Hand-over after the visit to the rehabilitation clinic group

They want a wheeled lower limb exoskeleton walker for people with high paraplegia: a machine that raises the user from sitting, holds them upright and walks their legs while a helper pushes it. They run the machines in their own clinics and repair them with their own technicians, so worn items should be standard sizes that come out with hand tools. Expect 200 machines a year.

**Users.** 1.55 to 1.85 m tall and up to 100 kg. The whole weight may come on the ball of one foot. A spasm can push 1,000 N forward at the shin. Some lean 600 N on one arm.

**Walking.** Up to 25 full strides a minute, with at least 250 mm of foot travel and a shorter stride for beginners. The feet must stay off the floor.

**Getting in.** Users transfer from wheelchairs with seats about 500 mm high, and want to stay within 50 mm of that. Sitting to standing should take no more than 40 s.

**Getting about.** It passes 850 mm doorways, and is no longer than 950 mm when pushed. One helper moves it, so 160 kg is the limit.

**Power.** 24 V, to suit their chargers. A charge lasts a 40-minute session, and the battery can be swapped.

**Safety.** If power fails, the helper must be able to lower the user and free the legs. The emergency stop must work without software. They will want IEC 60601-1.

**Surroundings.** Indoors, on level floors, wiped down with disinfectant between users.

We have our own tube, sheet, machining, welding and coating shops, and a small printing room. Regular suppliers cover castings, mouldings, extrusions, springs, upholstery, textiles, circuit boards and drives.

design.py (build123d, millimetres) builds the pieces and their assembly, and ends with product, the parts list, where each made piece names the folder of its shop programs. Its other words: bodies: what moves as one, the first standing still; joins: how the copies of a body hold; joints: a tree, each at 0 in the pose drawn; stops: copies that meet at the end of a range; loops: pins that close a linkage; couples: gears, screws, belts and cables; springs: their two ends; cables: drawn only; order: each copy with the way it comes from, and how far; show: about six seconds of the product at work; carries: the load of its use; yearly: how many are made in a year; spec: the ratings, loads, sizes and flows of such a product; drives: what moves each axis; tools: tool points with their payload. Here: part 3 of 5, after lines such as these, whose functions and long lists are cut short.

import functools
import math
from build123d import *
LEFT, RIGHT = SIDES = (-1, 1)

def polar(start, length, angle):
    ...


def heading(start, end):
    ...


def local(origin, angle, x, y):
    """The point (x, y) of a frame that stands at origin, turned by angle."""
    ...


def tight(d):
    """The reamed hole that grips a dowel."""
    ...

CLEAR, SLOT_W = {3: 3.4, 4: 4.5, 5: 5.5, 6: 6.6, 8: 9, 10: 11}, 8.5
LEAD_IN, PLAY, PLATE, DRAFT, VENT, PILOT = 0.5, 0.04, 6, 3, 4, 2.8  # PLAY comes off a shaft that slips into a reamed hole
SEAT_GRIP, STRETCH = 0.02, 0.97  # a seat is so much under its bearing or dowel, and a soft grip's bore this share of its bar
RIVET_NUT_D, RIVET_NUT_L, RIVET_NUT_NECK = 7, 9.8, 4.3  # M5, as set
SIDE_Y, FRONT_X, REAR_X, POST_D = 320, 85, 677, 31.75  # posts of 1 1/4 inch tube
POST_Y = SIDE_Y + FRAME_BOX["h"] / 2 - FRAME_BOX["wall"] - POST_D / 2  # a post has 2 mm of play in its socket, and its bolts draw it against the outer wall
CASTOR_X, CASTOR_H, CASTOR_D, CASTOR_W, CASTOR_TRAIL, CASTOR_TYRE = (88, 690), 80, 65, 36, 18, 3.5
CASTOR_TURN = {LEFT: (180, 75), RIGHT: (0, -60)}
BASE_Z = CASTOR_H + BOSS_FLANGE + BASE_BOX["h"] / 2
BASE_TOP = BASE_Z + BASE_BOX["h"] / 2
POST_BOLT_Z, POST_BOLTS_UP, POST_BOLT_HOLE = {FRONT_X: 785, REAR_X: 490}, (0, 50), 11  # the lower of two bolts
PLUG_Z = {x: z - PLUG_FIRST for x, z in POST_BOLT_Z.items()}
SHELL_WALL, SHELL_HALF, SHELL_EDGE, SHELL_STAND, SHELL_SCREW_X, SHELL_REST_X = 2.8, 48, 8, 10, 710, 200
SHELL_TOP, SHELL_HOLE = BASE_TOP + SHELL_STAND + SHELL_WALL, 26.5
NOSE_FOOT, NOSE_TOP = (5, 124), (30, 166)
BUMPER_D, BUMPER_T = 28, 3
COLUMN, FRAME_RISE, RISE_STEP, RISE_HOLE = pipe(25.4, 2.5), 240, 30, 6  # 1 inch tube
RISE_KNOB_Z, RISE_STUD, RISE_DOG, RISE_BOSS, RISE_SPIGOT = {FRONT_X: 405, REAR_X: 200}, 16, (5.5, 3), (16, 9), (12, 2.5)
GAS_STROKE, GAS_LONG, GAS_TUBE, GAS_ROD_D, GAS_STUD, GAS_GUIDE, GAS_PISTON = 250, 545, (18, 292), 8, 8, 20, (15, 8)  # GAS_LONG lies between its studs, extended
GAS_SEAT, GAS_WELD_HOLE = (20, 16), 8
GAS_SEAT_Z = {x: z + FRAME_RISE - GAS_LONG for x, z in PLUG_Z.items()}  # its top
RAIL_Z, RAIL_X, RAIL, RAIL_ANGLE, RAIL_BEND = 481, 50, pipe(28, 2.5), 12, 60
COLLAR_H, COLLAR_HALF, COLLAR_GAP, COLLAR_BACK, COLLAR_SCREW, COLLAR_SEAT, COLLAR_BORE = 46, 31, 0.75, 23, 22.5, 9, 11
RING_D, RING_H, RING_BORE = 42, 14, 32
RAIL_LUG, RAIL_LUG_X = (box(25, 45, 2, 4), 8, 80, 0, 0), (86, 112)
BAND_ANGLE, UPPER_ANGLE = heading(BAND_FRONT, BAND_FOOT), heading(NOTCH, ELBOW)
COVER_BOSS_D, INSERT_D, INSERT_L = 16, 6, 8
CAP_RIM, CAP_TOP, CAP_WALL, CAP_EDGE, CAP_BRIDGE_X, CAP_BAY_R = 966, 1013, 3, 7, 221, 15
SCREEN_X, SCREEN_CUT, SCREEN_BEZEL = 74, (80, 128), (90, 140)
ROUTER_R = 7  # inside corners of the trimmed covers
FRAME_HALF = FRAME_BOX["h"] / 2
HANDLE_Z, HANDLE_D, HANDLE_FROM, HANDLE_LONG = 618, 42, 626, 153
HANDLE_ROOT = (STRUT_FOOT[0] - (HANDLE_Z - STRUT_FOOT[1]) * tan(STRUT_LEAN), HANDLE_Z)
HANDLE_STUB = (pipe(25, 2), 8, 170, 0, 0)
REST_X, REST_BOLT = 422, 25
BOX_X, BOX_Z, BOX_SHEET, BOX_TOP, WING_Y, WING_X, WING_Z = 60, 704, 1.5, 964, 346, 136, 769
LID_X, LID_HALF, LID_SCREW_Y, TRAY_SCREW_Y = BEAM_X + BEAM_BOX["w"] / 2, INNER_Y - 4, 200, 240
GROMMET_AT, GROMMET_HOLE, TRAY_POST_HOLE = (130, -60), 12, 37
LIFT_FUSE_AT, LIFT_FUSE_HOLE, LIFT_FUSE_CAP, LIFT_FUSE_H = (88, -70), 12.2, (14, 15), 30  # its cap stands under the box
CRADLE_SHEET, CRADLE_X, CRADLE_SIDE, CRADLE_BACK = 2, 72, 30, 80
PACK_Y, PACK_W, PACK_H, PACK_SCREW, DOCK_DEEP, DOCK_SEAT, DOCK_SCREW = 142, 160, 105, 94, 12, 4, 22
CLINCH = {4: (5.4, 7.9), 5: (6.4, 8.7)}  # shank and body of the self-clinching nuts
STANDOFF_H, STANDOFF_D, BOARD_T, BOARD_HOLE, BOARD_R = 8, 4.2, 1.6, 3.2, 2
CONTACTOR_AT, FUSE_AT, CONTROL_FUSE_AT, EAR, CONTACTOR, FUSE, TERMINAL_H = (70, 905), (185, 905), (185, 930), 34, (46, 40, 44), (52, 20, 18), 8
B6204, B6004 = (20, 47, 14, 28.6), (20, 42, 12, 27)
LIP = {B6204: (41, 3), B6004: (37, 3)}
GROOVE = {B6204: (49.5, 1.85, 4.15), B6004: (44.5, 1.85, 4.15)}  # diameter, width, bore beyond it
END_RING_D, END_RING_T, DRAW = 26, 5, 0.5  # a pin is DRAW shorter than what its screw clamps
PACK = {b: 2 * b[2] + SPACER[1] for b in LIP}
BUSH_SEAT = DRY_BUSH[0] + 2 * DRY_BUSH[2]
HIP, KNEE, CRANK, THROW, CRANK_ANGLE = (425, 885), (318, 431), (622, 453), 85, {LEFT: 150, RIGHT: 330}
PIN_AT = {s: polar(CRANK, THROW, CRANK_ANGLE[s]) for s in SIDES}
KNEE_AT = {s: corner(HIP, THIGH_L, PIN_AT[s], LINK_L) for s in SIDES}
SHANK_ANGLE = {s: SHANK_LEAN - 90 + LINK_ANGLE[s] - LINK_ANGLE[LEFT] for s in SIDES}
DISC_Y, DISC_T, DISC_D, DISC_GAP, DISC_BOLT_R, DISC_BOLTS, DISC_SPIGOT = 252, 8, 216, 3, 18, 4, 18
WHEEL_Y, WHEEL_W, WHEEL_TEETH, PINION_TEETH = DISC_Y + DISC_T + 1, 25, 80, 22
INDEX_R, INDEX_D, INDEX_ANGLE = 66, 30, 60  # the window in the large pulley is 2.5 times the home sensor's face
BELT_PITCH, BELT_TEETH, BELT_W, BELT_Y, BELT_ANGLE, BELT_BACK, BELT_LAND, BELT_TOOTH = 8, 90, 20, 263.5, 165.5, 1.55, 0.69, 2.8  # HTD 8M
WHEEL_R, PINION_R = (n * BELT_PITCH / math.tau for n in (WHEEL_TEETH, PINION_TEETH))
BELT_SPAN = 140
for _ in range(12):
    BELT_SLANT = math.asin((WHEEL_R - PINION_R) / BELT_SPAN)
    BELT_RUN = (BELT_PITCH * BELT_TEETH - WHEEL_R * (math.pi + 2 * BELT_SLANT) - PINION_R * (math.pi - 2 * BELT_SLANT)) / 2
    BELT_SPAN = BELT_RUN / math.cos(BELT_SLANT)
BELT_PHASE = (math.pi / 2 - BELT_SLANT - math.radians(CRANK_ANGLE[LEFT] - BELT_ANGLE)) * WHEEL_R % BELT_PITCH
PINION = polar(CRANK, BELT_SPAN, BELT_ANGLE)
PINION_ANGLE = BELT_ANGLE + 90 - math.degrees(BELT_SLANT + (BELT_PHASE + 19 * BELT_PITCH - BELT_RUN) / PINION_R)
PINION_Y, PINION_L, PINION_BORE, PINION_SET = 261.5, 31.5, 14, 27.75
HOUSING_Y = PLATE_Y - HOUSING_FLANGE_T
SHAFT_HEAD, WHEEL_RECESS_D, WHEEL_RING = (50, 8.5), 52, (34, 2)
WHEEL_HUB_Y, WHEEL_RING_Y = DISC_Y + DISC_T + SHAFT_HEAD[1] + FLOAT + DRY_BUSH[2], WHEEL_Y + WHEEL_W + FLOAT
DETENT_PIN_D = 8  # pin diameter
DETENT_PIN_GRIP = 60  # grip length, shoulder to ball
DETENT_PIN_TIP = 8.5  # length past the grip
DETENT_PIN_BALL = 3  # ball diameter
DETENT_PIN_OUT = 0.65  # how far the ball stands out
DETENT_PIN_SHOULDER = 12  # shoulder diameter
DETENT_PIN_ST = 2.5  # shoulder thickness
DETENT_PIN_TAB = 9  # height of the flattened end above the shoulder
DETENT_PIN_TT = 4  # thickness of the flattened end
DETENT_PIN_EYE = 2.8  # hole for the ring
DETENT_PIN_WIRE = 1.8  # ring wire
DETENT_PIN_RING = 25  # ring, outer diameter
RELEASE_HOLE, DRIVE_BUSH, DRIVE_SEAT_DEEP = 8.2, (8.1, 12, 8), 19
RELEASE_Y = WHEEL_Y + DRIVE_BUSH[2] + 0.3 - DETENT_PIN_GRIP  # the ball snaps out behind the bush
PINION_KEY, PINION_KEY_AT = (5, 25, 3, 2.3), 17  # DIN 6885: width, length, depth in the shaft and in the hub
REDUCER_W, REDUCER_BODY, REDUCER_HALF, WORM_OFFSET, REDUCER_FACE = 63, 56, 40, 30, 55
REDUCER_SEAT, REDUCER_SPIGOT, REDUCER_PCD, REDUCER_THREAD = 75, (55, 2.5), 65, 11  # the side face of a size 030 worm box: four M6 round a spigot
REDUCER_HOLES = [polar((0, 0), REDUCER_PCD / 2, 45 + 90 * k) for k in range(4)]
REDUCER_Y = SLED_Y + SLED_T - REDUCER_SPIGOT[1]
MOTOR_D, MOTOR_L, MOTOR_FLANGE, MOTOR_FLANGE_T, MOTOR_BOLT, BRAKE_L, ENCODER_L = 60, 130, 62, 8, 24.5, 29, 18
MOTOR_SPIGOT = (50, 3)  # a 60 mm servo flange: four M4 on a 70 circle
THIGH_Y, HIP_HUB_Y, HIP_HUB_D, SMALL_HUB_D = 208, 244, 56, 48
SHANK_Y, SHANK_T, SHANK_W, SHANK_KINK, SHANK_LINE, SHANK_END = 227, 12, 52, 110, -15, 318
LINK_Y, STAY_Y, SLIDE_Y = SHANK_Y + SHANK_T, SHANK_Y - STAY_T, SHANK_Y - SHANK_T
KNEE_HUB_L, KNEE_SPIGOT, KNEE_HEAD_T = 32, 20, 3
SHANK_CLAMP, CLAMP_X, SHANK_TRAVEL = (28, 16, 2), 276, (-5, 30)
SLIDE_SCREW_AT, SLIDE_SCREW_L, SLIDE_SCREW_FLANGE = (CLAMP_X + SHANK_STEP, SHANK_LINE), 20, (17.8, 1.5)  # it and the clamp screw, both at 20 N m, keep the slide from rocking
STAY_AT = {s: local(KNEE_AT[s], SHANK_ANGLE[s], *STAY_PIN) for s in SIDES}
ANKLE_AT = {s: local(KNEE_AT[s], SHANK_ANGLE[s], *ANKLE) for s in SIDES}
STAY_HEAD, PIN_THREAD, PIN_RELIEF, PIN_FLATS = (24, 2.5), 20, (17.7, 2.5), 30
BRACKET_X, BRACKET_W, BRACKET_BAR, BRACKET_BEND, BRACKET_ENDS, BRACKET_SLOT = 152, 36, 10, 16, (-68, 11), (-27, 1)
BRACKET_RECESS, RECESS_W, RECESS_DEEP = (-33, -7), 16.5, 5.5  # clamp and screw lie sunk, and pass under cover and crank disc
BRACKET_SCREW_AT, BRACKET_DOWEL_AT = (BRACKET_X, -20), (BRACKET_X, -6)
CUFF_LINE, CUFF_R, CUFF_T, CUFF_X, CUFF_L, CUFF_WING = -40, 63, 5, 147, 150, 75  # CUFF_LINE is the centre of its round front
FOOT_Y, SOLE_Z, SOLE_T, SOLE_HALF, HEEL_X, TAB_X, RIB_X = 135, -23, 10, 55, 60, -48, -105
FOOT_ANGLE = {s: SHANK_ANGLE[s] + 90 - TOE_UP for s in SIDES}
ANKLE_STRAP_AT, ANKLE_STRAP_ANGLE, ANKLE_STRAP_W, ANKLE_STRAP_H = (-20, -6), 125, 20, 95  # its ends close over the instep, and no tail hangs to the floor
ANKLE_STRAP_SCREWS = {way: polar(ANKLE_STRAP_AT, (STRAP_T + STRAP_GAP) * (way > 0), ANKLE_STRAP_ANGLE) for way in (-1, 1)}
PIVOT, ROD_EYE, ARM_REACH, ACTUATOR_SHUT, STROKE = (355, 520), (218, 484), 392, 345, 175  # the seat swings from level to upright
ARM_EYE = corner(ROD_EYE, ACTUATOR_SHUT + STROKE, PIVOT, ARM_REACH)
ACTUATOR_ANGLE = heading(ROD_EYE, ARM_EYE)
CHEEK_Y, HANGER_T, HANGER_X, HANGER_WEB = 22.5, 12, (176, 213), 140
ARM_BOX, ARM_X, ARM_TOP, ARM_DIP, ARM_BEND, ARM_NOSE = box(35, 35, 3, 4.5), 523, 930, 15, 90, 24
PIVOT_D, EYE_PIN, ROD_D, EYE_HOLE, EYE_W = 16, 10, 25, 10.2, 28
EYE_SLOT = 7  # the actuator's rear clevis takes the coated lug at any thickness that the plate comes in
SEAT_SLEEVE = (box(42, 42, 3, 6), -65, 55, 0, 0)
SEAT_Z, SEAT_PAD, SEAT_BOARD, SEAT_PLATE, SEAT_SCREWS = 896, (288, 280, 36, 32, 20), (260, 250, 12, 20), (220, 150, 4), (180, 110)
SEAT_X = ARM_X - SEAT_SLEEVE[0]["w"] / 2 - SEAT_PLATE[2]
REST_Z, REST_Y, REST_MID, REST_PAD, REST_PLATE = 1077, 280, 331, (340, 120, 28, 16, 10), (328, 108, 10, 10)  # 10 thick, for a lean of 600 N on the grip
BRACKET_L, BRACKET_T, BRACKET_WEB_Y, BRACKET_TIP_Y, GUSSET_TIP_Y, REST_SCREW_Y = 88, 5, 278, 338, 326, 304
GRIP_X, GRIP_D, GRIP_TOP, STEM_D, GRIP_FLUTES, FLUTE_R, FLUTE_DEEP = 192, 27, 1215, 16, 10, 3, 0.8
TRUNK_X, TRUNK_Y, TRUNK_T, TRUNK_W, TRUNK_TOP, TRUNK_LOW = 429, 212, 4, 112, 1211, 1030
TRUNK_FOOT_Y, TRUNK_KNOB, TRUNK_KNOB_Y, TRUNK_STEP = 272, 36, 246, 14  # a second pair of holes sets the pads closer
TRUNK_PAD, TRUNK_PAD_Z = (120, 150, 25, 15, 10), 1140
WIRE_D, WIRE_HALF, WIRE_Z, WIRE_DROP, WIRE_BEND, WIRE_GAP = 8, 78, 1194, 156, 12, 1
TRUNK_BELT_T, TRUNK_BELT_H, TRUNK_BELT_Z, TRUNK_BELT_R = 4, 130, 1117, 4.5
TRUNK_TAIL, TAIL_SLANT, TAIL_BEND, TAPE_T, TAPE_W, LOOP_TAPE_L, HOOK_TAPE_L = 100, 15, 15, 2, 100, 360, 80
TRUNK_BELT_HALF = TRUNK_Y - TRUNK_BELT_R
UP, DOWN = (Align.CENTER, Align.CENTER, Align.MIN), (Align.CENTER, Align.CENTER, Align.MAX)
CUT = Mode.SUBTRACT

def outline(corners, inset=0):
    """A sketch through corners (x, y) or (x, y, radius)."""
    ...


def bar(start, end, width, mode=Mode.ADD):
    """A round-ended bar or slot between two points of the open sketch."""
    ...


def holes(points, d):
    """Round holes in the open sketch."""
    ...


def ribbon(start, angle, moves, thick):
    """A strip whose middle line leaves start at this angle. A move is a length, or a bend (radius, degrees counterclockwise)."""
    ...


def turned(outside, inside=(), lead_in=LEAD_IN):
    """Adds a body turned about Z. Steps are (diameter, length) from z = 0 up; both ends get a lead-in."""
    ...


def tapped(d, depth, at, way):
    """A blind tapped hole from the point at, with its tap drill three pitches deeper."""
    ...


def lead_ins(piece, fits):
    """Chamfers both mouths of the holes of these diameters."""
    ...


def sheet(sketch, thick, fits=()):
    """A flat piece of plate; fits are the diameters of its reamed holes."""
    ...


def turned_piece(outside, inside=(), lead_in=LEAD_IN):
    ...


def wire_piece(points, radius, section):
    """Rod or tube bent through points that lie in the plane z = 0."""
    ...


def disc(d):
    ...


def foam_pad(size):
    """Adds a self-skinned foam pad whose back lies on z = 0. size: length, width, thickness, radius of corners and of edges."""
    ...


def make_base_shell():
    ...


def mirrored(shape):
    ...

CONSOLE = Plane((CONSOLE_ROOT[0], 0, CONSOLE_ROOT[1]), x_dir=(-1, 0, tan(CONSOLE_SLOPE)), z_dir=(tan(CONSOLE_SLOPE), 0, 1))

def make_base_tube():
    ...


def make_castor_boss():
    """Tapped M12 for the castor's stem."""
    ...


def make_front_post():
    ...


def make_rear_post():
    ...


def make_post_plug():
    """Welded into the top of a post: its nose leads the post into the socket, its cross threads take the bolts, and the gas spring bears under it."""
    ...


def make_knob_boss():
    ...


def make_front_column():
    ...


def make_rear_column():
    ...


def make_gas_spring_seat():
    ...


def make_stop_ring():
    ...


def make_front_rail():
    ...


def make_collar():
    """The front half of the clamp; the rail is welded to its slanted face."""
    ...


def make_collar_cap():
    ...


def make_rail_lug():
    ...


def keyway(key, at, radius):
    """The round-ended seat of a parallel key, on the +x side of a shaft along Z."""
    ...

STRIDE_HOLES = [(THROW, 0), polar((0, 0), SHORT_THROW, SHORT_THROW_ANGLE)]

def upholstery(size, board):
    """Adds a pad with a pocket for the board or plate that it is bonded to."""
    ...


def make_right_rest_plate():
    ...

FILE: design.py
def make_left_rest_plate():
    return mirrored(make_right_rest_plate())


def make_rest_pad():
    with BuildPart() as pad:
        upholstery(REST_PAD, REST_PLATE)
        with Locations((GRIP_X - REST_MID, 0)):
            Cone(STEM_D / 2 + 0.3, STEM_D / 2 + 1, REST_PAD[2], align=UP, mode=CUT)
    return pad.part


STEM_L = GRIP_TOP - 6 - REST_Z - REST_PLATE[2]


def make_grip_stem():
    with BuildPart() as stem:
        turned([(STEM_D, STEM_L)], lead_in=1)
        tapped(8, 17, (0, 0, 0), (0, 0, 1))
    return stem.part


def make_trunk_plate():
    """The belt wire is welded to it above and below."""
    with BuildSketch() as flat:
        RectangleRounded(TRUNK_W, TRUNK_TOP - TRUNK_LOW, 12)
    return sheet(flat.sketch, TRUNK_T)


def make_trunk_foot():
    half, start = TRUNK_W / 2, TRUNK_Y + TRUNK_T
    with BuildSketch() as flat:
        add(outline([(-half, start), (half, start), (half, TRUNK_FOOT_Y, 8), (-half, TRUNK_FOOT_Y, 8)]))
        holes([(way * TRUNK_KNOB, TRUNK_KNOB_Y + step) for way in (-1, 1) for step in (0, TRUNK_STEP)], CLEAR[6])
    return sheet(flat.sketch, PLATE)


WIRE_GROOVE = [(WIRE_Z - TRUNK_PAD_Z + y, z) for y, z in ((-9, 0), (9, 0), (6, WIRE_D + 1), (-6, WIRE_D + 1))]


def make_trunk_pad():
    with BuildPart() as pad:
        foam_pad(TRUNK_PAD)
        extrude(Plane.YZ * outline(WIRE_GROOVE), amount=TRUNK_PAD[0], both=True, mode=CUT)
    return pad.part


WIRE_PATH = [(way * x, -y) for way, order in ((-1, 1), (1, -1)) for x, y in [(WIRE_GAP / 2, WIRE_DROP), (WIRE_HALF, WIRE_DROP), (WIRE_HALF, 0)][::order]]


def make_belt_wire():
    return wire_piece(WIRE_PATH, WIRE_BEND, disc(WIRE_D))


def make_trunk_belt():
    """Padded webbing. Each end goes round its wire and back as a tail, which is pulled to fit the chest and closes on the belt by hook and loop."""
    middle, slant = TRUNK_BELT_R + TRUNK_BELT_T / 2, math.radians(TAIL_SLANT)
    run = (2 * middle - TRUNK_BELT_T - 2 * TAPE_T - (middle + TAIL_BEND) * (1 - math.cos(slant))) / math.sin(slant)
    with BuildPart() as belt:
        for way in (-1, 1):
            moves = [TRUNK_BELT_HALF, (middle, -way * (180 + TAIL_SLANT)), run, (TAIL_BEND, way * TAIL_SLANT), TRUNK_TAIL]
            extrude(ribbon((-middle, 0), way * 90, moves, TRUNK_BELT_T), amount=TRUNK_BELT_H / 2, both=True)
    return belt.part


# ======== Standard parts
def hexagon(flats, z, height, mode=Mode.ADD):
    with BuildSketch(mode=Mode.PRIVATE) as shape:
        RegularPolygon(flats / 2, 6, major_radius=False)
    extrude(Plane.XY.offset(z) * shape.sketch, amount=height, mode=mode)


def screw_body(head, d, long, key, top, deep):
    """head: the outline from the shank out and round to the top."""
    tip = 0.1 * d
    with BuildPart() as screw:
        revolve(Plane.XZ * outline([(0, -long), (d / 2 - tip, -long), (d / 2, tip - long), *head, (0, top)]), Axis.Z)
        hexagon(key, top, -deep, CUT)
    return screw.part


def cap_screw(d, long):
    head, key = {4: (7, 3), 5: (8.5, 4), 6: (10, 5), 8: (13, 6), 12: (18, 10)}[d]
    return screw_body([(d / 2, 0), (head / 2, 0), (head / 2, 0.9 * d), (head / 2 - 0.1 * d, d)], d, long, key, d, d / 2)


def button_screw(d, long):
    head, key = {3: (5.7, 2), 4: (7.6, 2.5), 5: (9.5, 3), 6: (10.5, 4), 8: (14, 5)}[d]
    high = 0.55 * d
    return screw_body([(d / 2, 0), (head / 2, 0), (head / 2, 0.15 * high), (0.4 * head, 0.75 * high, 0.4 * d), (0.6 * key, high)], d, long, key, high, 0.6 * high)


def make_slide_screw():
    """ISO 7380-2: its flange spans the slot, and its head is low enough for the ankle lug to pass over it."""
    with BuildPart() as screw:
        add(button_screw(8, SLIDE_SCREW_L))
        Cylinder(SLIDE_SCREW_FLANGE[0] / 2, SLIDE_SCREW_FLANGE[1], align=UP)
    return screw.part


def flat_screw(d, long):
    return screw_body([(d / 2, -0.62 * d), (1.12 * d, 0)], d, long, {5: 3, 6: 4, 8: 5}[d], 0, 0.4 * d)


def set_screw(d, long):
    return screw_body([(d / 2, 0)], d, long, d / 2, 0, 0.39 * d)


def wood_screw(d, long):
    return screw_body([(d / 2, -d / 2), (d, 0)], d, long, 2.5, 0, 1.5)


def tapping_screw(d, long):
    return screw_body([(d / 2, 0), (d, 0), (d, 1.3), (0.6 * d, 2.6)], d, long, 2.5, 2.6, 1.5)


def shoulder_screw(d, long):
    """ISO 7379; the shoulder's end lies on z = 0."""
    thread, below, neck, neck_long, head, high, key = {10: (8, 13, 6.25, 2.8, 16, 7, 5), 12: (10, 16, 7.9, 3, 18, 8, 6), 16: (12, 18, 9.6, 4, 24, 10, 8)}[d]
    steps = [(thread / 2, -neck_long), (neck / 2, -neck_long), (neck / 2, 0), (d / 2 - 0.4, 0), (d / 2 - 0.02, 0.4), (d / 2 - 0.02, long), (head / 2, long), (head / 2, long + high - 0.7), (head / 2 - 0.7, long + high)]
    return screw_body(steps, thread, below, key, long + high, 0.6 * high)

def lock_nut(d):
    flats, high, whole = {5: (8, 4.7, 6.2), 6: (10, 5.2, 7), 8: (13, 6.8, 9.2), 10: (16, 8.4, 11.4), 12: (18, 10.8, 14.4)}[d]
    with BuildPart() as nut:
        hexagon(flats, 0, high)
        with Locations((0, 0, high)):
            Cone(0.47 * flats, 0.4 * flats, whole - high, align=UP)
        Hole(d / 2)
    return nut.part


def plain_nut(d, flats, high):
    with BuildPart() as nut:
        hexagon(flats, 0, high)
        Hole(d / 2)
    return nut.part


WASHER = {6: (6.4, 12, 1.6), 8: (8.4, 16, 1.6), 10: (10.5, 20, 2), 12: (13, 24, 2.5), 16: (17, 30, 3)}
HEAVY_WASHER = (13, 30, 6)  # DIN 7349 M12
STANDOFF_THREAD = 8.5


def ring(bore, outside, high):
    return turned_piece([(outside, high)], [(bore, high)], 0)


def washer(d):
    return ring(*WASHER[d])


def inner_ring(bearing):
    return turned_piece([(bearing[3], bearing[2])], [(bearing[0], bearing[2])])


def outer_ring(bearing):
    return turned_piece([(bearing[1], bearing[2])], [(bearing[3] + 0.6, bearing[2])])


def circlip(bearing):
    groove, width, _ = GROOVE[bearing]
    wide, gap = 0.095 * groove, 7
    with BuildSketch() as flat:
        Circle(groove / 2)
        with Locations((0, -0.2 * wide)):
            Circle(groove / 2 - 0.8 * wide, mode=CUT)
        lugs = [polar((0, 0), groove / 2 - 2.75, -90 + way * math.degrees(6.3 / (groove / 2 - 2.75))) for way in (-1, 1)]
        with Locations(*lugs):
            Circle(2.6)
        holes(lugs, 2.5)
        Rectangle(gap, groove, align=(Align.CENTER, Align.MAX), mode=CUT)
    return sheet(flat.sketch, width - 0.1)


def flanged_bush(bore, long, wall=1, flange=None):
    """The flange seats on z = 0."""
    with BuildPart() as bush:
        Cylinder((flange or bore + 8) / 2, wall, align=UP)
        Cylinder(bore / 2 + wall, long - wall, align=DOWN)
        chamfer(bush.edges().sort_by(Axis.Z)[0], 0.3)
        Hole(bore / 2)
    return bush.part


def make_stride_plug():
    with BuildPart() as plug:
        turned([(PIN_THREAD, DISC_T)])
        hexagon(8, 0, 5, CUT)
    return plug.part


def make_detent_pin_pin():
    up, down = (Align.CENTER, Align.CENTER, Align.MIN), (Align.CENTER, Align.CENTER, Align.MAX)
    with BuildPart() as pin:
        Cylinder(DETENT_PIN_D / 2, DETENT_PIN_ST + DETENT_PIN_TAB, align=up)
        fillet(pin.edges().sort_by(Axis.Z)[-1], 0.8)
        with Locations((DETENT_PIN_TT / 2 + DETENT_PIN_D, 0, DETENT_PIN_ST), (-DETENT_PIN_TT / 2 - DETENT_PIN_D, 0, DETENT_PIN_ST)):  # flats at the end
            Box(2 * DETENT_PIN_D, 2 * DETENT_PIN_D, DETENT_PIN_TAB, align=up, mode=Mode.SUBTRACT)
        with Locations(Location((0, 0, DETENT_PIN_ST + DETENT_PIN_TAB - DETENT_PIN_EYE / 2 - 1.5), (0, 90, 0))):
            Cylinder(DETENT_PIN_EYE / 2, 2 * DETENT_PIN_D, mode=Mode.SUBTRACT)
        Cylinder(DETENT_PIN_SHOULDER / 2, DETENT_PIN_ST, align=up)
        chamfer(pin.edges().filter_by(GeomType.CIRCLE).group_by(SortBy.RADIUS)[-1], 0.3)
        Cylinder(DETENT_PIN_D / 2, DETENT_PIN_GRIP + DETENT_PIN_TIP, align=down)
        chamfer(pin.edges().sort_by(Axis.Z)[0], 0.15 * DETENT_PIN_D)
        with Locations((DETENT_PIN_D / 2 + DETENT_PIN_OUT - DETENT_PIN_BALL / 2, 0, -DETENT_PIN_GRIP - DETENT_PIN_BALL / 2)):
            Sphere(DETENT_PIN_BALL / 2)
    return pin.part


def make_detent_pin_ring():
    with BuildPart() as ring:
        middle = DETENT_PIN_ST + DETENT_PIN_TAB - DETENT_PIN_EYE / 2 - 1.5 + (DETENT_PIN_RING - DETENT_PIN_WIRE) / 2
        with Locations(Location((0, 0, middle), (90, 0, 0))):
            Torus((DETENT_PIN_RING - DETENT_PIN_WIRE) / 2, DETENT_PIN_WIRE / 2)
    return ring.part


def make_gas_spring_tube():
    """z = 0 is the shoulder of its stud."""
    (d, long), bore = GAS_TUBE, GAS_PISTON[0] + 0.1
    with BuildPart() as tube:
        Cylinder(d / 2, long, align=DOWN)
        chamfer(tube.edges().filter_by(GeomType.CIRCLE), 1.5)
        Cylinder(6 / 2, GAS_STUD, align=UP)
        with Locations((0, 0, -long)):
            Cylinder(GAS_ROD_D / 2 + 0.05, GAS_GUIDE, align=UP, mode=CUT)
        with Locations((0, 0, GAS_GUIDE - long)):
            Cylinder(bore / 2, GAS_STROKE + GAS_PISTON[1], align=UP, mode=CUT)
    return tube.part


def make_gas_spring_rod():
    """z = 0 is the shoulder of its stud. The piston meets the tube's guide at the frame's greatest height."""
    long = GAS_LONG - GAS_TUBE[1] + GAS_GUIDE
    with BuildPart() as rod:
        Cylinder(6 / 2, GAS_STUD, align=DOWN)
        Cylinder(GAS_ROD_D / 2, long, align=UP)
        with Locations((0, 0, long)):
            Cylinder(GAS_PISTON[0] / 2, GAS_PISTON[1], align=UP)
    return rod.part


def tape(long):
    """A length of hook or loop tape, lying on x = 0."""
    with BuildPart() as patch:
        Box(TAPE_T, long, TAPE_W, align=(Align.MIN, Align.CENTER, Align.CENTER))
    return patch.part


def parallel_key(key):
    with BuildSketch() as flat:
        SlotOverall(key[1], key[0])
    return sheet(flat.sketch, key[0])


def dowel(d, long):
    return turned_piece([(d, long)], lead_in=d / 10)


def hex_standoff(high, stud):
    with BuildPart() as standoff:
        hexagon(8, 0, high)
        Cylinder(5 / 2, stud, align=DOWN)
        with Locations((0, 0, high)):
            Hole(5 / 2, STANDOFF_THREAD)
    return standoff.part


def make_rivet_nut():
    # Its neck folds to a collar behind the wall
    bore = 5.6
    with BuildPart() as nut:
        Cylinder(RIVET_NUT_D / 2, RIVET_NUT_L, align=DOWN)
        Cone(RIVET_NUT_D / 2, RIVET_NUT_D / 2 + LEAD_IN, LEAD_IN, align=DOWN)
        Hole(5 / 2)
        Hole(bore / 2, RIVET_NUT_NECK)
    return nut.part


def rubber_foot(d, high):
    with BuildPart() as foot:
        Cone(0.42 * d, d / 2, high, align=DOWN)
    return foot.part


def make_insert():
    with BuildPart() as insert:
        Cylinder(INSERT_D / 2, INSERT_L, align=DOWN)
        Hole(5 / 2)
    return insert.part


def clinch_nut(d):
    shank, body = CLINCH[d]
    with BuildPart() as nut:
        Cylinder(body / 2, 2, align=UP)
        Cylinder(shank / 2, 0.9, align=DOWN)
        Hole(d / 2)
    return nut.part


def make_grommet():
    return turned_piece([(15, 2), (GROMMET_HOLE, BOX_SHEET), (15, 2)], [(8, 4 + BOX_SHEET)])


def star_knob(grip, d, long):
    """DIN 6336; the hub's face lies on z = 0."""
    with BuildPart() as knob:
        with BuildSketch(Plane.XY.offset(0.32 * grip)):
            Circle(0.38 * grip)
            with PolarLocations(0.36 * grip, 7):
                Circle(0.14 * grip)
        extrude(amount=0.32 * grip)
        Cylinder(0.18 * grip, 0.32 * grip, align=UP)
        Cylinder(d / 2, long, align=DOWN)
    return knob.part


def dog_knob(grip, d, long, dog):
    with BuildPart() as knob:
        add(star_knob(grip, d, long))
        with Locations((0, 0, -long)):
            Cylinder(dog[0] / 2, dog[1], align=DOWN)
    return knob.part


def tube_plug(section):
    with BuildPart() as plug:
        for inset, long in ((0, 4), (section["wall"] - 0.02, -13)):
            with BuildSketch():
                RectangleRounded(section["w"] - 2 * inset, section["h"] - 2 * inset, section["r"] - inset)
            extrude(amount=long)
    return plug.part


def make_cable_clip():
    """A P-clip; its tab lies on z = 0 with the hole at the origin."""
    with BuildPart() as clip:
        with Locations((0, 2.5)):
            Box(11, 17, 2, align=UP)
        with Locations(Plane.YZ * Pos(12, 4.5)):
            Cylinder(4.5, 11)
            Cylinder(3.2, 11, mode=CUT)
        Hole(CLEAR[5] / 2)
    return clip.part


def make_handle_sleeve():
    with BuildPart() as sleeve:
        Cylinder(HANDLE_D / 2, HANDLE_LONG, align=UP)
        fillet(sleeve.edges().sort_by(Axis.Z)[-1], 12)
        fillet(sleeve.edges().sort_by(Axis.Z)[0], 4)
        Cylinder(STRETCH * HANDLE_STUB[0]["d"] / 2, HANDLE_ROOT[0] + HANDLE_STUB[2] - HANDLE_FROM, align=UP, mode=CUT)
    return sleeve.part


def make_hand_grip():
    long = GRIP_TOP - REST_Z - REST_PAD[2]
    bore = STRETCH * STEM_D / 2
    with BuildPart() as grip:
        revolve(Plane.XZ * outline([(bore, 0), (10.5, 0), (GRIP_D / 2, 45, 200), (GRIP_D / 2, long, 5), (0, long), (0, long - 6), (bore, long - 6)]), Axis.Z)
        with PolarLocations(GRIP_D / 2 + FLUTE_R - FLUTE_DEEP, GRIP_FLUTES):
            Cylinder(FLUTE_R, long, align=UP, mode=CUT)
    return grip.part


# ---- Twin-wheel castor: z = 0 is the stem's collar, the wheels trail toward +x
CASTOR_AXLE, CASTOR_GAP, CASTOR_PIN = (CASTOR_TRAIL, CASTOR_D / 2 - CASTOR_H), 14, 10
FORK_TAIL, PEDAL_KNEE, PEDAL_REACH, PEDAL_W, PEDAL_T, PEDAL_Z, PEDAL_TURN = 30, 56, 110, 34, 3.5, -22, 60


def make_castor_stem():
    with BuildPart() as stem:
        Cylinder(12 / 2, 20, align=UP)
        hexagon(17, 0, -4)
        Cylinder(CASTOR_PIN / 2, 30, align=DOWN)
    return stem.part


def make_castor_fork():
    x, z = CASTOR_AXLE
    with BuildPart() as fork:
        with BuildSketch(Plane.XZ):
            add(outline([(-11, -4.2), (FORK_TAIL, -4.2, 2), (FORK_TAIL, -14, 4), (x + 24, z - 14, 18), (x - 26, z - 14, 18), (-11, -30, 10)]))
        extrude(amount=CASTOR_GAP / 2 - 0.3, both=True)
        with Locations((0, 0, -4.2)):
            Cylinder(11, 9, align=DOWN)
        Cylinder(CASTOR_PIN / 2 + 0.05, 30.1, align=DOWN, mode=CUT)
        with Locations(Plane.XZ * Pos(x, z)):
            Cylinder(CASTOR_PIN / 2 + 0.05, CASTOR_GAP, mode=CUT)
    return fork.part


def make_castor_pedal():
    """The brake pedal of a rear castor sits on the stem and doesn't swivel. It reaches over the wheels toward the open middle, behind the path of the heel, and stands 47 out from the shell however they trail."""
    with BuildPart() as pedal:
        drop = -PEDAL_Z - PEDAL_T / 2 - 0.25
        extrude(Plane.XZ * ribbon((-14, -PEDAL_T / 2 - 0.25), 0, [PEDAL_KNEE + 14, (5, -90), drop - 10, (5, 90), PEDAL_REACH - PEDAL_KNEE - 10], PEDAL_T), amount=PEDAL_W / 2, both=True)
        fillet(pedal.edges().filter_by(Axis.Z).filter_by(lambda e: not -10 < e.center().X < PEDAL_REACH - 1), 8)
        hexagon(17, 0, -4, CUT)
    return pedal.part


def make_castor_wheels():
    wide = (CASTOR_W - CASTOR_GAP) / 2
    return turned_piece([(CASTOR_D - 2 * CASTOR_TYRE, wide), (CASTOR_PIN, CASTOR_GAP), (CASTOR_D - 2 * CASTOR_TYRE, wide)])


def make_castor_tyre():
    with BuildPart() as tyre:
        turned([(CASTOR_D, (CASTOR_W - CASTOR_GAP) / 2)], [(CASTOR_D - 2 * CASTOR_TYRE, (CASTOR_W - CASTOR_GAP) / 2)], 0)
        fillet(tyre.edges().filter_by(GeomType.CIRCLE).group_by(SortBy.RADIUS)[-1], 3)
    return tyre.part


# ---- Toothed belt and pulleys, HTD 8M
def toothed(teeth, z, wide):
    land = teeth * BELT_PITCH / math.tau - BELT_LAND
    with BuildSketch(mode=Mode.PRIVATE) as face:
        Circle(land)
        with PolarLocations(land, teeth):
            Circle(BELT_TOOTH + 0.45, mode=CUT)
    extrude(Plane.XY.offset(z) * face.sketch, amount=wide)


def keyed_bore(bore, key, long):
    Cylinder(bore / 2, long, align=UP, mode=CUT)
    Box(bore / 2 + key[3], key[0], long, align=(Align.MIN, Align.CENTER, Align.MIN), mode=CUT)


def make_large_pulley():
    with BuildPart() as pulley:
        toothed(WHEEL_TEETH, 0, WHEEL_W)
        Hole(tight(BUSH_SEAT) / 2)
        Cylinder(WHEEL_RECESS_D / 2, WHEEL_HUB_Y - WHEEL_Y, align=UP, mode=CUT)
        with Locations(*STRIDE_HOLES):
            Cylinder(DRIVE_BUSH[1] / 2, DRIVE_SEAT_DEEP, align=UP, mode=CUT)
        lead_ins(pulley, [tight(BUSH_SEAT)])
        with Locations(polar((0, 0), INDEX_R, INDEX_ANGLE)):
            Hole(INDEX_D / 2)  # the only gap in the face that the home sensor sees
    return pulley.part


def make_small_pulley():
    flange, face = 1.5, BELT_W + 1
    with BuildPart() as pulley:
        toothed(PINION_TEETH, flange, face)
        with Locations((0, 0, 0), (0, 0, flange + face)):
            Cylinder(PINION_R + 3, flange, align=UP)
        Cylinder(18, PINION_L, align=UP)
        keyed_bore(PINION_BORE, PINION_KEY, PINION_L)
        with Locations(Plane.YZ * Pos(0, PINION_SET)):
            Cylinder(5 / 2, 20, align=UP, mode=CUT)
    return pulley.part


def on_belt(along):
    """The land between the teeth, so far clockwise round the loop from the top of the large pulley."""
    slant, large, small = math.degrees(BELT_SLANT), WHEEL_R - BELT_LAND, PINION_R - BELT_LAND
    wrap = PINION_R * (math.pi - 2 * BELT_SLANT)
    if along < BELT_RUN:
        return polar(polar((0, 0), large, 90 - slant), along, -slant)
    if along < BELT_RUN + wrap:
        return polar((BELT_SPAN, 0), small, 90 - slant - math.degrees((along - BELT_RUN) / PINION_R))
    if along < 2 * BELT_RUN + wrap:
        return polar(polar((BELT_SPAN, 0), small, slant - 90), BELT_RUN + wrap - along, slant)
    return polar((0, 0), large, slant - 90 - math.degrees((along - 2 * BELT_RUN - wrap) / WHEEL_R))


def make_belt():
    def loop(grow):
        ends = [[polar((x, 0), r + grow, way * (90 - math.degrees(BELT_SLANT))) for way in (1, -1)] for x, r in ((0, WHEEL_R), (BELT_SPAN, PINION_R))]
        with BuildSketch(mode=Mode.PRIVATE) as face:
            with BuildLine():
                ThreePointArc(ends[0][0], (-WHEEL_R - grow, 0), ends[0][1])
                ThreePointArc(ends[1][0], (BELT_SPAN + PINION_R + grow, 0), ends[1][1])
                for a, b in zip(*ends):
                    Line(a, b)
            make_face()
        return face.sketch

    with BuildSketch() as room:
        add(loop(-BELT_LAND))
        holes([on_belt(BELT_PHASE + k * BELT_PITCH) for k in range(BELT_TEETH)], 2 * BELT_TOOTH)
    with BuildSketch() as flat:
        add(loop(BELT_BACK))
        add(room.sketch, mode=CUT)
    return sheet(flat.sketch, BELT_W)


# ---- Worm reducer, 30 mm centres. The output axis is z; the motor lies toward -x, its axis at y = -WORM_OFFSET.
MOTOR_BOLTS = [(a * MOTOR_BOLT, b * MOTOR_BOLT) for a in (-1, 1) for b in (-1, 1)]
WORM_AXIS = Plane((-REDUCER_FACE, -WORM_OFFSET, REDUCER_W / 2), x_dir=(0, 0, 1), z_dir=(1, 0, 0))
WORM_WHEEL_R, WORM_R, MOTOR_SHAFT = 22, 7.5, 9


def make_reducer_housing():
    with BuildPart() as housing:
        extrude(Plane.XY.offset((REDUCER_W - REDUCER_BODY) / 2) * outline([(-REDUCER_HALF, -57, 10), (REDUCER_HALF, -57, 16), (REDUCER_HALF, REDUCER_HALF, 12), (-REDUCER_HALF, REDUCER_HALF, 12)]), amount=REDUCER_BODY, dir=(0, 0, 1))
        with Locations((0, 0, REDUCER_W / 2)):
            Cylinder(REDUCER_SEAT / 2, REDUCER_W - 2 * REDUCER_SPIGOT[1])
            Cylinder(REDUCER_SPIGOT[0] / 2, REDUCER_W)
        with BuildSketch(WORM_AXIS):
            RectangleRounded(MOTOR_FLANGE, MOTOR_FLANGE, 6)
            holes(MOTOR_BOLTS, 4)
        extrude(amount=MOTOR_FLANGE_T)
        with Locations(WORM_AXIS):
            Cylinder(22, REDUCER_FACE - REDUCER_HALF, align=UP)
            Cylinder(WORM_R + 0.05, REDUCER_FACE + 32, align=UP, mode=CUT)
            Cylinder(MOTOR_SPIGOT[0] / 2 + 0.02, MOTOR_SPIGOT[1] + DRAW, align=UP, mode=CUT)
        with Locations((0, 0, REDUCER_W / 2)):
            Cylinder(WORM_WHEEL_R + 2, 20, mode=CUT)
            Cylinder(10.05, REDUCER_W, mode=CUT)
        for z, way in ((REDUCER_SPIGOT[1], UP), (REDUCER_W - REDUCER_SPIGOT[1], DOWN)):
            with Locations(*[(*p, z) for p in REDUCER_HOLES]):
                Cylinder(6 / 2, REDUCER_THREAD, align=way, mode=CUT)
    return housing.part


def make_reducer_wheel():
    """Bronze wheel on the output shaft; z = 0 is the shaft's end."""
    out, boss = REDUCER_Y - PINION_Y - 1, (REDUCER_W - 19.8) / 2
    with BuildPart() as wheel:
        turned([(PINION_BORE, out), (20, boss), (2 * WORM_WHEEL_R, 19.8), (20, boss - 1)])
        keyway(PINION_KEY, PINION_KEY_AT - 1, PINION_BORE / 2)
    return wheel.part


def make_reducer_worm():
    with BuildPart() as worm:
        turned([(2 * WORM_R, REDUCER_FACE + 31.9)])
        Cylinder(MOTOR_SHAFT / 2, 22, align=UP, mode=CUT)
        with Locations((MOTOR_SHAFT / 2, 0)):
            Box(2, 7, 22, align=UP)  # the flat that takes the motor's torque
    return worm.part


# ---- Motor with brake and encoder: z = 0 is the flange, the body lies toward +z, the plugs toward +x
BRAKE_Z, ENCODER_Z = MOTOR_L, MOTOR_L + BRAKE_L


def make_motor_stator():
    with BuildPart() as stator:
        with BuildSketch():
            RectangleRounded(MOTOR_FLANGE, MOTOR_FLANGE, 6)
            holes(MOTOR_BOLTS, CLEAR[4])
        extrude(amount=MOTOR_FLANGE_T)
        turned([(MOTOR_D, MOTOR_L)], lead_in=2)
        Cylinder(MOTOR_SPIGOT[0] / 2, MOTOR_SPIGOT[1], align=DOWN)
        Cylinder(WORM_R + 2, MOTOR_SPIGOT[1], align=DOWN, mode=CUT)
        with Locations((0, 0, 12)):
            Cylinder(21, MOTOR_L - 24, align=UP, mode=CUT)
        Hole(MOTOR_SHAFT / 2 + 0.05)
        with Locations((MOTOR_D / 2 + 3, 0, MOTOR_L - 20)):
            Box(12, 20, 16)  # keyed power socket
    return stator.part


def make_motor_rotor():
    with BuildPart() as rotor:
        with Locations((0, 0, -20)):
            Cylinder(MOTOR_SHAFT / 2, 20 + ENCODER_Z + 12, align=UP)
        with Locations((0, 0, 12.1)):
            Cylinder(20.5, 80, align=UP)  # armature
            Cylinder(11, MOTOR_L - 24.2, align=UP)  # commutator
        with Locations((MOTOR_SHAFT / 2, 0, -20)):
            Box(2, MOTOR_SHAFT, 20, align=UP, mode=CUT)
    return rotor.part


def make_brake_magnet():
    with BuildPart() as magnet:
        turned([(56, BRAKE_L)], [(44, 5.2), (MOTOR_SHAFT + 3, BRAKE_L - 5.2)])
        with Locations((31, 0, BRAKE_L - 10)):
            Box(10, 12, 10)  # keyed socket
    return magnet.part


def make_encoder_housing():
    with BuildPart() as housing:
        turned([(40, ENCODER_L)])
        Cylinder(16, ENCODER_L - 4, align=UP, mode=CUT)
        with Locations((24, 0, ENCODER_L / 2)):
            Box(12, 14, 9)  # keyed socket
    return housing.part


def make_home_sensor():
    return turned_piece([(12, 40)])


# ---- Linear actuator: the rear pin is the origin, the rod points to +z, the motor lies toward -x
GEAR_Z, GEAR_H, GEAR_W, CAN_OFFSET = 18, 45, 52, 46


def make_actuator_housing():
    top = ACTUATOR_SHUT - 21.6
    with BuildPart() as housing:
        with BuildSketch(Plane.XY.offset(GEAR_Z)):
            bar((0, 0), (-CAN_OFFSET, 0), GEAR_W)
        extrude(amount=GEAR_H)
        fillet(housing.edges().group_by(Axis.Z)[0] + housing.edges().group_by(Axis.Z)[-1], 2.5)
        Box(EYE_W, EYE_W, GEAR_Z, align=UP)
        with Locations(Plane.XZ):
            Cylinder(EYE_W / 2, EYE_W)
            Cylinder(EYE_HOLE / 2, EYE_W, mode=CUT)
        with Locations((0, 0, -2)):
            Box(2 * EYE_W, EYE_SLOT, EYE_W, mode=CUT)
        with Locations((-CAN_OFFSET, 0, GEAR_Z)):
            Cylinder(5, 11, align=DOWN)  # cable gland
        with Locations((0, 0, top)):
            Cylinder(19, top - GEAR_Z - GEAR_H, align=DOWN)
            Cylinder(20.5, 14, align=DOWN)
            Cylinder(ROD_D / 2 + 0.15, top - GEAR_Z - GEAR_H + 0.1, align=DOWN, mode=CUT)
    return housing.part


def make_actuator_lever():
    """The quick release: while it is pulled the spindle runs free of the gearing, and the seat sinks on the actuator's damper without power."""
    hub, tip = (-25, GEAR_Z + GEAR_H / 2), (-25, -20)
    with BuildPart() as lever:
        with BuildSketch(Plane.XZ.offset(-GEAR_W / 2)):
            bar(hub, tip, 12)
            with Locations(hub):
                Circle(10)
        extrude(amount=-6)
    return lever.part


def make_actuator_motor():
    with BuildPart() as motor:
        with Locations((-CAN_OFFSET, 0, GEAR_Z + GEAR_H)):
            Cylinder(21, 92, align=UP)
        fillet(motor.edges().group_by(Axis.Z)[-1], 3)
    return motor.part


def make_actuator_rod():
    with BuildPart() as rod:
        with Locations((0, 0, GEAR_Z + GEAR_H)):
            Cylinder(ROD_D / 2, ACTUATOR_SHUT + ROD_D / 2 - GEAR_Z - GEAR_H, align=UP)
        chamfer(rod.edges().group_by(Axis.Z)[-1], 2)
        with Locations(Plane.XZ * Pos(0, ACTUATOR_SHUT)):
            Cylinder(EYE_HOLE / 2, 2 * ROD_D, mode=CUT)
    return rod.part


# ---- Electrics
PACK_L = LID_X + BOX_SHEET - CRADLE_X - CRADLE_SHEET - DOCK_DEEP


def make_battery():
    """z = 0 is the flange that seats on the lid."""
    with BuildPart() as pack:
        with BuildSketch():
            RectangleRounded(PACK_W, PACK_H, 6)
        extrude(amount=-PACK_L)
        with BuildSketch():
            RectangleRounded(2 * PACK_SCREW + 22, PACK_H + 8, 8)
            holes([(way * PACK_SCREW, 0) for way in (-1, 1)], CLEAR[5])
        extrude(amount=4)
        with BuildSketch(Plane.XY.offset(4)):
            SlotOverall(96, 26)  # finger recess
        extrude(amount=-22, mode=CUT)
    return pack.part


def make_battery_dock():
    with BuildPart() as dock:
        Box(2 * DOCK_SCREW + 16, 30, DOCK_DEEP, align=UP)
        with Locations(*[(way * DOCK_SCREW, 0, DOCK_DEEP) for way in (-1, 1)]):
            CounterBoreHole(CLEAR[4] / 2, 4, DOCK_DEEP - DOCK_SEAT)
    return dock.part


def eared_unit(size):
    """A unit on a thin foot with two ears, and two terminals on top."""
    with BuildPart() as unit:
        with BuildSketch():
            SlotOverall(2 * EAR + 12, 14)
            holes([(way * EAR, 0) for way in (-1, 1)], BOARD_HOLE)
        extrude(amount=BOARD_T)
        with BuildSketch():
            RectangleRounded(*size[:2], 4)
        extrude(amount=size[2])
        with Locations(*[(way * size[0] / 4, 0, size[2]) for way in (-1, 1)]):
            Cylinder(4, TERMINAL_H, align=UP)
    return unit.part


def make_lift_fuse():
    """A panel holder; z = 0 is the underside of the tray."""
    with BuildPart() as holder:
        Cylinder(LIFT_FUSE_CAP[0] / 2, LIFT_FUSE_CAP[1], align=DOWN)
        fillet(holder.edges().sort_by(Axis.Z)[0], 2)
        Cylinder(12 / 2, LIFT_FUSE_H, align=UP)
    return holder.part


def make_touchscreen():
    with BuildPart() as screen:
        with BuildSketch():
            RectangleRounded(*SCREEN_BEZEL, 5)
        extrude(amount=1.5)
        with BuildSketch():
            RectangleRounded(SCREEN_CUT[0] - 1, SCREEN_CUT[1] - 1, ROUTER_R)
        extrude(amount=-20)
    return screen.part


STOP_NECK, STOP_DEEP, STOP_TRAVEL, STOP_PANEL = 13, 47, 5, 2


def make_stop_body():
    with BuildPart() as body:
        Cylinder(29.5 / 2, 11, align=UP)
        Cylinder(22 / 2, STOP_NECK, align=DOWN)
        with Locations((0, 0, 11)):
            Hole(9.15, 0.8 + STOP_TRAVEL)
    return body.part


def make_stop_head():
    with BuildPart() as head:
        with Locations((0, 0, 39)):
            Cylinder(20, 19, align=DOWN)
            fillet(head.edges().sort_by(Axis.Z)[-1], 9)
            Cylinder(9, 28.8, align=DOWN)
    return head.part


def make_stop_nut():
    with BuildPart() as nut:
        with Locations((0, 0, -STOP_PANEL)):
            Cylinder(29 / 2, 6, align=DOWN)
            with PolarLocations(29 / 2, 12):
                Cylinder(1.45, 6, align=DOWN, mode=CUT)
            Hole(22 / 2)
    return nut.part


def make_stop_contacts():
    """Two blocks, normally closed; each stops the drives by itself."""
    with BuildPart() as contacts:
        with Locations((0, 0, -STOP_NECK)):
            Box(29.5, 29.5, 6, align=DOWN)
            Box(20, 38, STOP_DEEP - STOP_NECK, align=DOWN)
    return contacts.part


def make_power_switch():
    wing = [(9, -CAP_WALL), (10.7, -CAP_WALL), (9.65, -13), (9, -13)]
    with BuildPart() as switch:
        Cylinder(11.5, 2, align=UP)
        Cylinder(9.85, 14, align=DOWN)
        for way in (-1, 1):
            extrude(Plane.XZ * outline([(way * x, z) for x, z in wing]), amount=2.5, both=True)
            with Locations((0, way * 5.5, -14)):
                Box(4.8, 0.8, 8, align=DOWN)
        extrude(Plane.XZ * outline([(-6, 2), (6, 2), (6, 6.5, 1), (0, 3.5, 4), (-6, 3, 0.5)]), amount=6, both=True)
    return switch.part


def make_pendant_socket():
    """z = 0 is the back of the panel."""
    with BuildPart() as socket:
        Cylinder(8, 11.5, align=UP)
        Cylinder(9.5, 2.5, align=DOWN)
        Cylinder(8, 7.5, align=DOWN)
        with Locations((0, 0, 11.5)):
            Hole(6.6, 9)
    return socket.part


# ======== Places
def toward(angle):
    """The direction at this angle in the side view."""
    return math.cos(math.radians(angle)), 0, math.sin(math.radians(angle))


def spot(side, point, y):
    return point[0], side * y, point[1]


def axial(side, point, y, turn=0, inward=False):
    """z runs across the product: outward, or inward."""
    return Plane(spot(side, point, y), x_dir=toward(turn), z_dir=(0, -side if inward else side, 0)).location


def flat(side, y, thick=0, point=(0, 0), turn=0):
    """For a piece that is drawn in the side view, and lies between y and y + thick."""
    return Plane(spot(side, point, y if side == LEFT else y + thick), x_dir=toward(turn), z_dir=(0, -1, 0)).location


def rearward(x, y, z, x_dir=(0, 1, 0)):
    return Plane((x, y, z), x_dir=x_dir, z_dir=(1, 0, 0)).location


def outward(side, x, z):
    """For a piece whose y is the distance from the middle plane."""
    return Plane((x, 0, z), x_dir=(side, 0, 0), z_dir=(0, 0, 1)).location


def on_shank(side, x, y):
    return local(KNEE_AT[side], SHANK_ANGLE[side], x, y)


def shin(side, x):
    return Plane(spot(side, on_shank(side, x, CUFF_LINE), FOOT_Y), x_dir=toward(SHANK_ANGLE[side] + 90), z_dir=Vector(toward(SHANK_ANGLE[side] + 180)) * side).location


def foot(side, x=0, y=0, z=0):
    return Plane(spot(side, ANKLE_AT[side], FOOT_Y), x_dir=toward(FOOT_ANGLE[side]), z_dir=toward(FOOT_ANGLE[side] + 90)).location * Pos(x, y, z)


def ankle_strap(side, way):
    x, z = ANKLE_STRAP_SCREWS[way]
    return foot(side) * Plane((x, 0, z), x_dir=(0, way, 0), z_dir=Vector(0, way, 0).cross(Vector(toward(ANKLE_STRAP_ANGLE)))).location


def crank(side, y, inward=False):
    return axial(side, CRANK, y, CRANK_ANGLE[side], inward)


def pinion(side, z=0):
    return axial(side, PINION, PINION_Y + z, PINION_ANGLE)


def motor(side, x=0, y=0, z=0):
    flange = spot(side, local(PINION, BAND_ANGLE, -REDUCER_FACE, -WORM_OFFSET), REDUCER_Y + REDUCER_W / 2)
    return Plane(flange, x_dir=(0, -side, 0), z_dir=toward(BAND_ANGLE + 180)).location * Pos(x, y, z)


def hub(side, joint, z=0):
    """A bearing hub, from its lip."""
    point, y = {"crank": (CRANK, HOUSING_Y), "hip": (HIP, HIP_HUB_Y)}[joint]
    return axial(side, point, y, inward=joint != "crank") * Pos(Z=z)


def pair(joint):
    size = BEARING[joint]
    return [hub(s, joint, LIP[size][1] + z) for s in SIDES for z in (0, PACK[size] - size[2])]


def between(side, joint):
    return hub(side, joint, LIP[BEARING[joint]][1] + BEARING[joint][2])


def beyond(side, joint):
    return hub(side, joint, LIP[BEARING[joint]][1] + PACK[BEARING[joint]])


def end_rings(side):
    return [beyond(side, "crank"), beyond(side, "hip"), axial(side, KNEE_AT[side], LINK_Y + PLATE), axial(side, STAY_AT[side], STAY_Y, inward=True)]


def bushes(point, y):
    """Both bushes of the knee's or the link's hub, whose outer face is at y."""
    return [place for s in SIDES for place in (axial(s, point[s], y - KNEE_HUB_L, inward=True), axial(s, point[s], y))]


def release_pin(side):
    return axial(side, PIN_AT[side], RELEASE_Y, inward=True)


def upright(side, x):
    """For a post or column, whose holes toward +z face the user."""
    return axial(side, (x, 0), POST_Y, 90, inward=True)


def rise_knob(side, x, reach):
    """So far from a post's axis, toward the user."""
    return axial(side, (x, RISE_KNOB_Z[x]), POST_Y - reach, inward=True)


def collar(side):
    return Pos(FRONT_X, side * POST_Y, RAIL_Z) * Rot(X=0 if side == LEFT else 180)


def stop_ring(side):
    return Pos(FRONT_X, side * POST_Y, RAIL_Z - COLLAR_H / 2 - RING_H)


def console(point, z=0):
    return CONSOLE.location * Pos(*point, z)


def placed(piece, places):
    return [place * piece for place in places]

BEARING = {"crank": B6204, "hip": B6004}
FLIP, TO_X, HERE = Rot(X=180), Rot(Y=90), Pos()
FRAME_Y = SIDE_Y + FRAME_HALF
POST_BOLTS = [(x, low + z) for x, low in POST_BOLT_Z.items() for z in POST_BOLTS_UP]
CORNERS = [(s, x) for s in SIDES for x in (FRONT_X, REAR_X)]
STEMS = [Pos(x, s * POST_Y, CASTOR_H) for s in SIDES for x in CASTOR_X]
CASTORS = [stem * Rot(Z=turn) for stem, turn in zip(STEMS, CASTOR_TURN[LEFT] + CASTOR_TURN[RIGHT])]
CASTOR_WHEELS = [place * flat(LEFT, -CASTOR_W / 2, point=CASTOR_AXLE) for place in CASTORS]
NOSE = (NOSE_FOOT[0] + NOSE_TOP[0]) / 2, (NOSE_FOOT[1] + NOSE_TOP[1]) / 2
NOSE_IN = toward(heading(NOSE_FOOT, NOSE_TOP) - 90)
ACTUATOR = Plane(spot(LEFT, ARM_EYE, 0), x_dir=toward(ACTUATOR_ANGLE + 90), z_dir=toward(ACTUATOR_ANGLE + 180)).location
SLEEVE_BACK, CHEEK_OUT = ARM_X + SEAT_SLEEVE[0]["h"] / 2, CHEEK_Y + PLATE
SEAT = rearward(SEAT_X, 0, SEAT_Z, (0, 0, 1)) * FLIP
SEAT_HOLES = [Pos(a * SEAT_SCREWS[0] / 2, b * SEAT_SCREWS[1] / 2) for a in (-1, 1) for b in (-1, 1)]
REST_SCREWS = [(REST_X + k * REST_BOLT, s * REST_SCREW_Y) for s in SIDES for k in (-1, 1)]
RAIL_BOLTS = [(x, RAIL_Z) for x in RAIL_LUG_X]
TRUNK_BELTS = [outward(k, TRUNK_X + k * WIRE_HALF, TRUNK_BELT_Z) for k in (-1, 1)]
HOOK_TAPE_Y = LOOP_TAPE_L / 2 - HOOK_TAPE_L / 2 - 10
CLAMPS = [((CLAMP_X, SHANK_LINE), LINK_Y, 0), (BRACKET_SCREW_AT, LINK_Y + BRACKET_BAR - RECESS_DEEP, 90)]  # place, face and turn of the two on a shank

if __name__ == "__main__":
    assembly = Compound(children=[
        *placed(make_base_tube(), [Pos(0, s * POST_Y, BASE_Z) for s in SIDES]),  # Base tube
        *placed(make_castor_boss(), CASTORS),  # Castor boss
        *placed(make_front_column(), [upright(s, FRONT_X) for s in SIDES]),  # Front column
        *placed(make_rear_column(), [upright(s, REAR_X) for s in SIDES]),  # Rear column
        *placed(make_gas_spring_seat(), [Pos(x, s * POST_Y, GAS_SEAT_Z[x] - GAS_SEAT[1]) for s, x in CORNERS]),  # Gas spring seat
        *placed(make_gas_spring_rod(), [Pos(x, s * POST_Y, GAS_SEAT_Z[x]) for s, x in CORNERS]),  # Gas spring rod
        *placed(make_gas_spring_tube(), [Pos(x, s * POST_Y, PLUG_Z[x]) for s, x in CORNERS]),  # Gas spring tube
        *placed(make_front_post(), [upright(s, FRONT_X) for s in SIDES]),  # Front post
        *placed(make_rear_post(), [upright(s, REAR_X) for s in SIDES]),  # Rear post
        *placed(make_post_plug(), [Pos(x, s * POST_Y, PLUG_Z[x]) for s, x in CORNERS]),  # Post plug
        *placed(make_knob_boss(), [rise_knob(s, x, POST_D / 2 - RISE_SPIGOT[1]) for s, x in CORNERS]),  # Knob boss
        *placed(dog_knob(32, 8, RISE_STUD, RISE_DOG), [rise_knob(s, x, COLUMN["d"] / 2 + RISE_STUD) for s, x in CORNERS]),  # Height knob
        *placed(make_castor_stem(), STEMS),  # Castor stem
        *placed(make_castor_fork(), CASTORS),  # Castor fork
        *placed(make_castor_pedal(), [stem * Rot(Z=-PEDAL_TURN * s) for s, stem in zip(SIDES, STEMS[1::2])]),  # Castor pedal
        *placed(make_castor_wheels(), CASTOR_WHEELS),  # Castor wheels
        *placed(make_castor_tyre(), [place * Pos(Z=z) for place in CASTOR_WHEELS for z in (0, (CASTOR_W + CASTOR_GAP) / 2)]),  # Castor tyre
        *placed(make_base_shell(), [Pos(Y=s * POST_Y) for s in SIDES]),  # Base shell
        *placed(make_rivet_nut(), [Pos(SHELL_SCREW_X, s * POST_Y, BASE_TOP) for s in SIDES]),  # Base rivet nut
        *placed(hex_standoff(SHELL_STAND, 10), [Pos(SHELL_SCREW_X, s * POST_Y, BASE_TOP) for s in SIDES]),  # Shell standoff
        *placed(button_screw(5, 10), [Pos(SHELL_SCREW_X, s * POST_Y, SHELL_TOP) for s in SIDES]),  # Shell screw
        *placed(rubber_foot(20, SHELL_STAND), [Pos(SHELL_REST_X, s * POST_Y, BASE_TOP) * FLIP for s in SIDES]),  # Shell buffer
        *placed(rubber_foot(BUMPER_D, BUMPER_T), [Plane(spot(s, NOSE, POST_Y), z_dir=NOSE_IN).location for s in SIDES]),  # Nose bumper
        *placed(make_stop_ring(), [stop_ring(s) for s in SIDES]),  # Stop ring
        *placed(set_screw(6, 6), [stop_ring(s) * Pos(POST_D / 2 + 6, 0, RING_H / 2) * TO_X for s in SIDES]),  # Ring screw
        Pos(Z=RAIL_Z) * make_front_rail(),  # Front rail-1
        flat(LEFT, 0, 0, (RAIL_X, RAIL_Z)) * make_rail_lug(),  # Rail lug-1
        rearward(RAIL_X + RAIL_LUG[2], 0, RAIL_Z, (0, 0, 1)) * tube_plug(RAIL_LUG[0]),  # Lug plug-1
        *placed(make_collar(), [collar(s) for s in SIDES]),  # Collar
        *placed(make_collar_cap(), [collar(s) for s in SIDES]),  # Collar cap
        *placed(cap_screw(6, 20), [collar(s) * Pos(COLLAR_SEAT, k * COLLAR_SCREW) * TO_X for s in SIDES for k in (-1, 1)]),  # Collar screw
